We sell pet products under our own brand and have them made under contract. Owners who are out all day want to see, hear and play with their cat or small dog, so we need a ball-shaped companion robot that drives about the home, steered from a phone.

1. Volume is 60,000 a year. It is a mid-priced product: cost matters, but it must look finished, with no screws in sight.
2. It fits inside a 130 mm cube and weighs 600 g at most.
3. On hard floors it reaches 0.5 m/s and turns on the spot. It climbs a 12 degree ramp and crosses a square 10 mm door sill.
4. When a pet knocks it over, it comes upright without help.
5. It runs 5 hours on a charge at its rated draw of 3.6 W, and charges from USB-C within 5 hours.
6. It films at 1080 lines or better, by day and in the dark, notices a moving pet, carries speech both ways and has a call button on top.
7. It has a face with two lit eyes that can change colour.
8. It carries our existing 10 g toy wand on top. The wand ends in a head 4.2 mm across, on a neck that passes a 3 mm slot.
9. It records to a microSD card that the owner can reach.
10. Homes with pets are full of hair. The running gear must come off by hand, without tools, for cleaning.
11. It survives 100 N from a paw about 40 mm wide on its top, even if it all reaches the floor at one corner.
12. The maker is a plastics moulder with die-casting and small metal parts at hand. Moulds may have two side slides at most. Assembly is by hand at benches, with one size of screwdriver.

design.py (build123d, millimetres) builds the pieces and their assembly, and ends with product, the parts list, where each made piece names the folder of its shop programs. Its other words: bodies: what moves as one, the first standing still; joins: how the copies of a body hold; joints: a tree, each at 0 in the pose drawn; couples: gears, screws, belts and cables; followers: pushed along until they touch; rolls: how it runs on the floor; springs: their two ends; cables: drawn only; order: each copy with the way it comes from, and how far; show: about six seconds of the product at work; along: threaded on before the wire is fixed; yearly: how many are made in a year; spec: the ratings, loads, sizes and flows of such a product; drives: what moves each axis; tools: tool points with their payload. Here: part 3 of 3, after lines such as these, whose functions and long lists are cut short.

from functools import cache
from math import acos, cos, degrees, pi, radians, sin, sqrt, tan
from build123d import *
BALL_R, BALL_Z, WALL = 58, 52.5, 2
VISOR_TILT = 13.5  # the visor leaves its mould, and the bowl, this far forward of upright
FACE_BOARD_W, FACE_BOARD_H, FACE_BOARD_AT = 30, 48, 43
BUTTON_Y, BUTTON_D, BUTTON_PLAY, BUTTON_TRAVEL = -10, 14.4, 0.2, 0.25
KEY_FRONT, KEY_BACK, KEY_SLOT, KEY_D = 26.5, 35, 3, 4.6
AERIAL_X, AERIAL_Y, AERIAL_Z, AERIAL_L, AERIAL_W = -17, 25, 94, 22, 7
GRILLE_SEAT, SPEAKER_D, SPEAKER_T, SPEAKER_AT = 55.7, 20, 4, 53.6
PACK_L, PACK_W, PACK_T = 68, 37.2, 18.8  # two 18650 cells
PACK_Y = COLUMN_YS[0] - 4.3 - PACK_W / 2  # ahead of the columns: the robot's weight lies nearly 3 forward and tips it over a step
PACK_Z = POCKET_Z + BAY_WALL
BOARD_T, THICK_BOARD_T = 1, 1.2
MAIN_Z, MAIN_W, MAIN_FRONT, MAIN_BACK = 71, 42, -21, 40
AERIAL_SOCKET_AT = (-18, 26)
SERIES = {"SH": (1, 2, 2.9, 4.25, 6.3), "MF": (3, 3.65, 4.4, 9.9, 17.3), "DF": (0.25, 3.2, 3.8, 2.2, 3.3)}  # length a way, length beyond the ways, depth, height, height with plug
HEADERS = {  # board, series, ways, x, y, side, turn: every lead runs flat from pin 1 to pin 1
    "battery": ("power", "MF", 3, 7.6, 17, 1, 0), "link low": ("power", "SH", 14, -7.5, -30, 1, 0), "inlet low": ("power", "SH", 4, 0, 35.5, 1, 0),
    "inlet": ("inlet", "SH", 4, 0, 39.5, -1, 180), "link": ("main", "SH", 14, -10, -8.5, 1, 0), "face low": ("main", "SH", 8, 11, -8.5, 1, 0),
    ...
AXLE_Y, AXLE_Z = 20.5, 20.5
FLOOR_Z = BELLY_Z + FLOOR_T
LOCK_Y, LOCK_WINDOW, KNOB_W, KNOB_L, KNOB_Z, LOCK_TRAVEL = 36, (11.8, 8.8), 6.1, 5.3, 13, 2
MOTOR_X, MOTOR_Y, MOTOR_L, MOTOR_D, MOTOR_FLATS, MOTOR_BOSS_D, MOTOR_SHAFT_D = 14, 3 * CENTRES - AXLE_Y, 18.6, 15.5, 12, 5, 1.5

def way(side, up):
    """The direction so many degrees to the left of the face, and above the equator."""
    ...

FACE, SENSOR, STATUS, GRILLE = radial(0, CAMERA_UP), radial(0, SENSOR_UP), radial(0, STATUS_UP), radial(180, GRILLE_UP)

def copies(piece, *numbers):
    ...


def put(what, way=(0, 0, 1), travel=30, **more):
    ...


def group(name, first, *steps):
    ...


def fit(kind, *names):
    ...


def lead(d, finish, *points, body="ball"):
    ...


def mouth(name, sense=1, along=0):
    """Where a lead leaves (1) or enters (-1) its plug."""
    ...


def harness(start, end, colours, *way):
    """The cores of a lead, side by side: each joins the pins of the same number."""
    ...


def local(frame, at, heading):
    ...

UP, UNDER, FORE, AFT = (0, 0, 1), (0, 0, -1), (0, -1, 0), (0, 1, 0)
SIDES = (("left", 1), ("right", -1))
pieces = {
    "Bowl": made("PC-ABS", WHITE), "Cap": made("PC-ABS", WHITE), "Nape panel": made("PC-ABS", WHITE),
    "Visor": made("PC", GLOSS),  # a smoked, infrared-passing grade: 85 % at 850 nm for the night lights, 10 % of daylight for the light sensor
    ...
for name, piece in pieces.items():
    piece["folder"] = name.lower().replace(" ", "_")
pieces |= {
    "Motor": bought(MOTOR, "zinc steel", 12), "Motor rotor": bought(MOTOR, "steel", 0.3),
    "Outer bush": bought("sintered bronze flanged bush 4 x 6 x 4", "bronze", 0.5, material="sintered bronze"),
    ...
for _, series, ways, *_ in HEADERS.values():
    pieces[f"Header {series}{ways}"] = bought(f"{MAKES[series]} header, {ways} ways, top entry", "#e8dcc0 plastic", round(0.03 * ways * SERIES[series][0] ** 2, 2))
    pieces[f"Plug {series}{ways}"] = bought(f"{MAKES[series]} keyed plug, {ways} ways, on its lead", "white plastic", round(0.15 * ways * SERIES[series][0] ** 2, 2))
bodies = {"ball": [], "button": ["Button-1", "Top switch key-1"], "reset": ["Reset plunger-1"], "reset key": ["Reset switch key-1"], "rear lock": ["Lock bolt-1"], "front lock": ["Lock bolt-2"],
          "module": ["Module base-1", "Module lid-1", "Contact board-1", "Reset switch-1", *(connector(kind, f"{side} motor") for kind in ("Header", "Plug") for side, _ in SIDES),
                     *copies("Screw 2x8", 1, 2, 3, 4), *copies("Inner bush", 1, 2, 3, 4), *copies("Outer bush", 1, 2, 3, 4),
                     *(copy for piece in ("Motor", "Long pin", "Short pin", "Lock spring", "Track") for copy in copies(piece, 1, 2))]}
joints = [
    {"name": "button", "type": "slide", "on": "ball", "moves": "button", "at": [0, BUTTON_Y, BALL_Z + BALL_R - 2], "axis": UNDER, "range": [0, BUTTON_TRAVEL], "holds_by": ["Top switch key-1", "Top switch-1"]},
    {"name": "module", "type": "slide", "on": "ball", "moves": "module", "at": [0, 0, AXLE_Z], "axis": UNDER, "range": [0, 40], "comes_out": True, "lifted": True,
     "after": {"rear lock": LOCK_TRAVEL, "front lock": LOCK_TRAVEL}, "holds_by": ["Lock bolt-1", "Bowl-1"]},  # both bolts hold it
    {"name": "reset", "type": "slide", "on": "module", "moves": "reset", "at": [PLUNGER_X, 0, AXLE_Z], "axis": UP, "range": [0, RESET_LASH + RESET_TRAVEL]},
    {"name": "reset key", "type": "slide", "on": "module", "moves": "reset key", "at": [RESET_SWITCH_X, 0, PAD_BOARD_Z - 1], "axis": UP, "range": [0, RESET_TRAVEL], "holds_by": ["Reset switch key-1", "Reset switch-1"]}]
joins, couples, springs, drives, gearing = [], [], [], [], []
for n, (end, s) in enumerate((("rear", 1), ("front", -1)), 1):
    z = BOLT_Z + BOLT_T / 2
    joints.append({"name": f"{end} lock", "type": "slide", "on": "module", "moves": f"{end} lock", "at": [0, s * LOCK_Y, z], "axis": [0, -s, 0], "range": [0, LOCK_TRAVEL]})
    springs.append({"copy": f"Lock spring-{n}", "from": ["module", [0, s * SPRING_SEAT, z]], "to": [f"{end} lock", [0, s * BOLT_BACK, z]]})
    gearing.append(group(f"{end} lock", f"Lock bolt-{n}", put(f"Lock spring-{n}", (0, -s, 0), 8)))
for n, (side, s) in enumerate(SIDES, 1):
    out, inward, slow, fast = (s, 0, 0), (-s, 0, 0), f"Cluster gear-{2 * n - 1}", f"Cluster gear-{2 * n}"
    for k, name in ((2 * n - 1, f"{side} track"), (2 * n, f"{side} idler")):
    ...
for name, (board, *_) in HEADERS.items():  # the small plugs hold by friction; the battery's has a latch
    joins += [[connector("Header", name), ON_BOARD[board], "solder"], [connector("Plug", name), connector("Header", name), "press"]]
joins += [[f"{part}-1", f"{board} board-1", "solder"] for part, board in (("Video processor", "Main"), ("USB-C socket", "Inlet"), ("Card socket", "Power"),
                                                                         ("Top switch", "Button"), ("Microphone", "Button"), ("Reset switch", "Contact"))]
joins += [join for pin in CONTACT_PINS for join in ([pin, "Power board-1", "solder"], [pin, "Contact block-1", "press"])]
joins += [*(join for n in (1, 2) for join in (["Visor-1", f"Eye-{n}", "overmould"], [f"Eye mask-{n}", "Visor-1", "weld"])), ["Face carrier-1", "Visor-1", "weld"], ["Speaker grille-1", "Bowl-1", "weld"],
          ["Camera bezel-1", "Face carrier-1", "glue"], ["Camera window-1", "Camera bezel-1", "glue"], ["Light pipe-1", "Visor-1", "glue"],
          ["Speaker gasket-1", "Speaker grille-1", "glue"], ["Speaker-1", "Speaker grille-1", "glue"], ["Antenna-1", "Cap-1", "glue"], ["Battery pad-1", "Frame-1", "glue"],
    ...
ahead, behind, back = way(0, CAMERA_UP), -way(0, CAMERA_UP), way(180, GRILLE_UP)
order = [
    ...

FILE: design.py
    group("ball", "Bowl-1", put(copies("Weight", 1, 2), UP, 60), put("@speaker", back, 12), put("@power board", UP, 60), put(copies("Screw 2x6", 1, 2, 3, 4), UP, 60),
          fit("Plug", "link low", "inlet low"), put("Battery pack-1", UP, 50), fit("Plug", "battery"),
          put("@frame", UP, 40), put(copies("Screw 2x6", 5, 6, 7, 8), UP, 40), put("@main board"), put(copies("Screw 2x6", 9, 10, 11, 12)), put("@heat spreader"),
          put(copies("Screw 2x6", 13, 14)), put("@face", way(0, 90 - VISOR_TILT), 70), fit("Plug", "camera"), fit("Plug", "link", "face low", "speaker", "button low"), put("@cap", UP, 40),
          put(copies("Screw 2x8", 7, 8, 9, 10), UNDER, 90), {"put": ["Memory card-1"], "path": [[10.2, 0, 0], [0, 0, -35]]}),
    put("@ball", UP, 45, aside={"Lock bolt-1": [0, -LOCK_TRAVEL, 0], "Lock bolt-2": [0, LOCK_TRAVEL, 0]})]

# Supply rails and leads
#   VBUS  5 V 1.4 A from the USB-C inlet, behind a 2 A fuse, by two pairs of the inlet lead to the charger on the power board (1.5 A into the pack, 0 to 45 C by its thermistor).
#   VBAT  3.7 V, 3 A at most, from the pack by the battery lead (plus, thermistor, minus) and a 4 A fuse; behind a 1.5 A resettable fuse by two pairs of the link to the main board.
#   VLED  VBAT behind the processor's switch and a 0.75 A resettable fuse on the main board, 0.45 A; by the face lead to the infrared LEDs and the step-up converter.
#   4V5   0.2 A from that converter on the face board: the status LED and, by an eye lead each, the eyes' 48 LEDs.
#   3V3   standby, 250 mA, from the power board: its controller, the stop latch, the card and the two sensors.
#   3V3 and 0V9, 1 A each, and 1V8, 0.2 A, from the main board: processor, flash, radio, inertial sensor, camera and microphone.
#   Left and right motor: one bridge each of a DRV8833 on the power board, limited to 0.9 A, through a 0.35 A resettable fuse, the contact block, the contact board and a plugged lead.
#   The controller reads both currents, cuts a stalled motor after 0.5 s and ramps the speed at 2.5 m/s2; without a signal the bridges let the motors coast.
#   Camera: flex and plug to the processor. Pyroelectric and light sensors: face lead. Speaker: its lead from the amplifier on the main board. Antenna: coaxial lead to the radio.
#   Microphone and top button: button lead. The button goes on by the link and clears the stop latch, which turns the bridges off whatever the controller does.
#   Reset switch: through the contact block to the controller's reset pin.
main_top, SIGNAL_CORES = MAIN_Z + THICK_BOARD_T, ["red", "grey", "grey", "black"]
camera_plug = Vector(*HEADERS["camera"][3:5], main_top + SERIES["DF"][4] - 0.2)
cables = [
    *(lead(1.4, colour, ((HEADERS["battery"][3] + x, PACK_Y + PACK_W / 2 - 1.6, PACK_Z + PACK_T / 2 + 5.2), (0, 1, 0.5)), mouth("battery", -1, x)) for x, colour in ((-3, "red rubber"), (0, "yellow rubber"), (3, "black rubber"))),
    *harness("inlet low", "inlet", ["red", "red", "black", "black"], ((-2, 31.5, 45.5), FORE), ((-6, 15, 45.5), FORE), ((-6, 10.5, 50), UP), ((-6, 15, 54.5), AFT),  # a loop lets the frame be lifted 50
             ((-4, 27, 54), (0, 1, -0.2)), ((0, 36, 48.8), AFT)),
    *harness("link low", "link", ["red", "red", "black", "black", *["grey"] * 9, "black"], ((-10.5, -32.3, 53), UP), ((-11.5, -29.3, 61.3), (0, 1, 1)), ((-11.5, -22.8, 69), UP), ((-11.5, -22.5, 78), UP), ((-11, -16, 85), AFT)),
    *harness("face", "face low", ["red", "black", *["grey"] * 6], ((2, -22, 80), (0.3, 0.7, 0.8)), ((5, -16, 91), (0.3, 1, 0.3)), ((10, -9, 87), (0.1, 0.2, -1))),
    *harness("button", "button low", SIGNAL_CORES, ((0, 7, 89.5), AFT), ((0, 29, 89.5), AFT), ((0.5, 34, 85), UNDER), ((1, 29, 80.5), FORE),  # a loop lets the cap be lifted and unplugged
             ((2, 9, 80.5), FORE), ((5, 5, 83), UP), ((7.5, 10, 85.5), AFT), ((9.5, 16, 85.5), AFT)),
    *(core for side, s in SIDES for core in harness(f"{side} eye low", f"{side} eye", SIGNAL_CORES, ((s * 13, -26.3, 72), (s * 0.4, -0.1, -1)))),
    lead(0.3, "#c8862c plastic", local(FACE, (0, 3, FACE_BOARD_AT - 4.5), UNDER), ((0, -35.2, 63), (0, -0.3, -1)), ((0, -38, 50), UNDER), ((0, -36.3, 46), AFT),  # a flex 7 wide with a loop of slack
         ((0, -34.5, 50), UP), ((0, -30, 62), (0, 0.6, 1)), ((0, -24.5, 72), (0, 0.6, 1)), (camera_plug - Vector(0, SERIES["DF"][2] / 2, 0), AFT)),
    *(lead(0.7, colour, local(GRILLE, (-7.5, v, SPEAKER_AT - 2), UNDER), ((15.5 + v, 46.5, 54), UP), ((15.5 + v, 45.3, 65.5), UP), ((14.5 + v, 42, 77), (-0.1, -0.2, 1)), ((12.3 + v, 39, 83), (-0.7, -1, 0)), mouth("speaker", -1, v / 2))
      for v, colour in ((-1, "red rubber"), (1, "black rubber"))),
    lead(0.8, "black rubber", ((AERIAL_X + 0.7, AERIAL_Y, AERIAL_Z + 3), UNDER), ((-14, 19, 89), FORE), ((-12, 3, 89), FORE), ((-13, -2, 84.5), UNDER), ((-15, 3, 80), AFT), ((-17.5, 20, 80), AFT),
         ((AERIAL_SOCKET_AT[0], AERIAL_SOCKET_AT[1], main_top + 1.3), UNDER))]
for side, s in SIDES:  # each motor's lead lies in a loop on the floor, so that the contact board is plugged before it goes in
    x, plug_x = -s * (MOTOR_L - MOTOR_X + 1.8), HEADERS[f"{side} motor"][3]
    for pin, colour, start in ((-0.5, "red", [((x, s * (MOTOR_Y - 4), AXLE_Z), (0, -s, -1))]),
                               (0.5, "black", [((x, s * (MOTOR_Y + 4), AXLE_Z + 0.15), (0, -s, 1)), ((x - s * 0.4, s * 9, 23.6), (0, -s, 0)), ((x - s * 0.4, s * 4.4, 20.5), UNDER)])):
        z, r, turn_x = FLOOR_Z + 0.75 - 0.35 * s, 2.25 - 0.6 * pin, plug_x + s * 5
        cables.append(lead(0.6, f"{colour} rubber", *start, ((-s * 2, s * r, z), (s, 0, 0)), ((turn_x, s * r, z), (s, 0, 0)), ((turn_x + s * r, 0, z), (0, -s, 0)), ((turn_x, -s * r, z), (-s, 0, 0)),
                           mouth(f"{side} motor", -1, pin), body="module"))

product = {
    "name": "Spherical pet camera robot", "yearly": 60000,
    "pieces": pieces, "bodies": bodies, "joins": joins, "joints": joints, "couples": couples, "springs": springs, "drives": drives, "cables": cables, "order": order,
    "followers": [{"joint": "reset key", "between": ["Reset switch key-1", "Reset plunger-1"], "toward": -1}],
    "rolls": {"along": FORE, "wheels": [["left track", "Wheel-1"], ["right track", "Wheel-3"]]},  # it runs on the belts, 20.5 from the axles
    "tools": [{"on": "Wand socket-1", "at": [0, KEY_FRONT, BALL_Z + BALL_R - 2], "payload_kg": 0.01}],
    "show": [{"move": {"button": BUTTON_TRAVEL}, "seconds": 0.4}, {"move": {"button": 0}, "light": True, "seconds": 0.4},
             {"move": {"roll": 260}, "seconds": 2}, {"move": {"roll": 120}, "seconds": 1.2}, {"move": {"roll": 200}, "seconds": 0.8}, {"move": {"roll": 0}, "seconds": 1.5}],
    "spec": {"size": [116, 116, 110], "grams": 580, "volts": 3.7, "watts": 3.6, "run_hours": 5}}
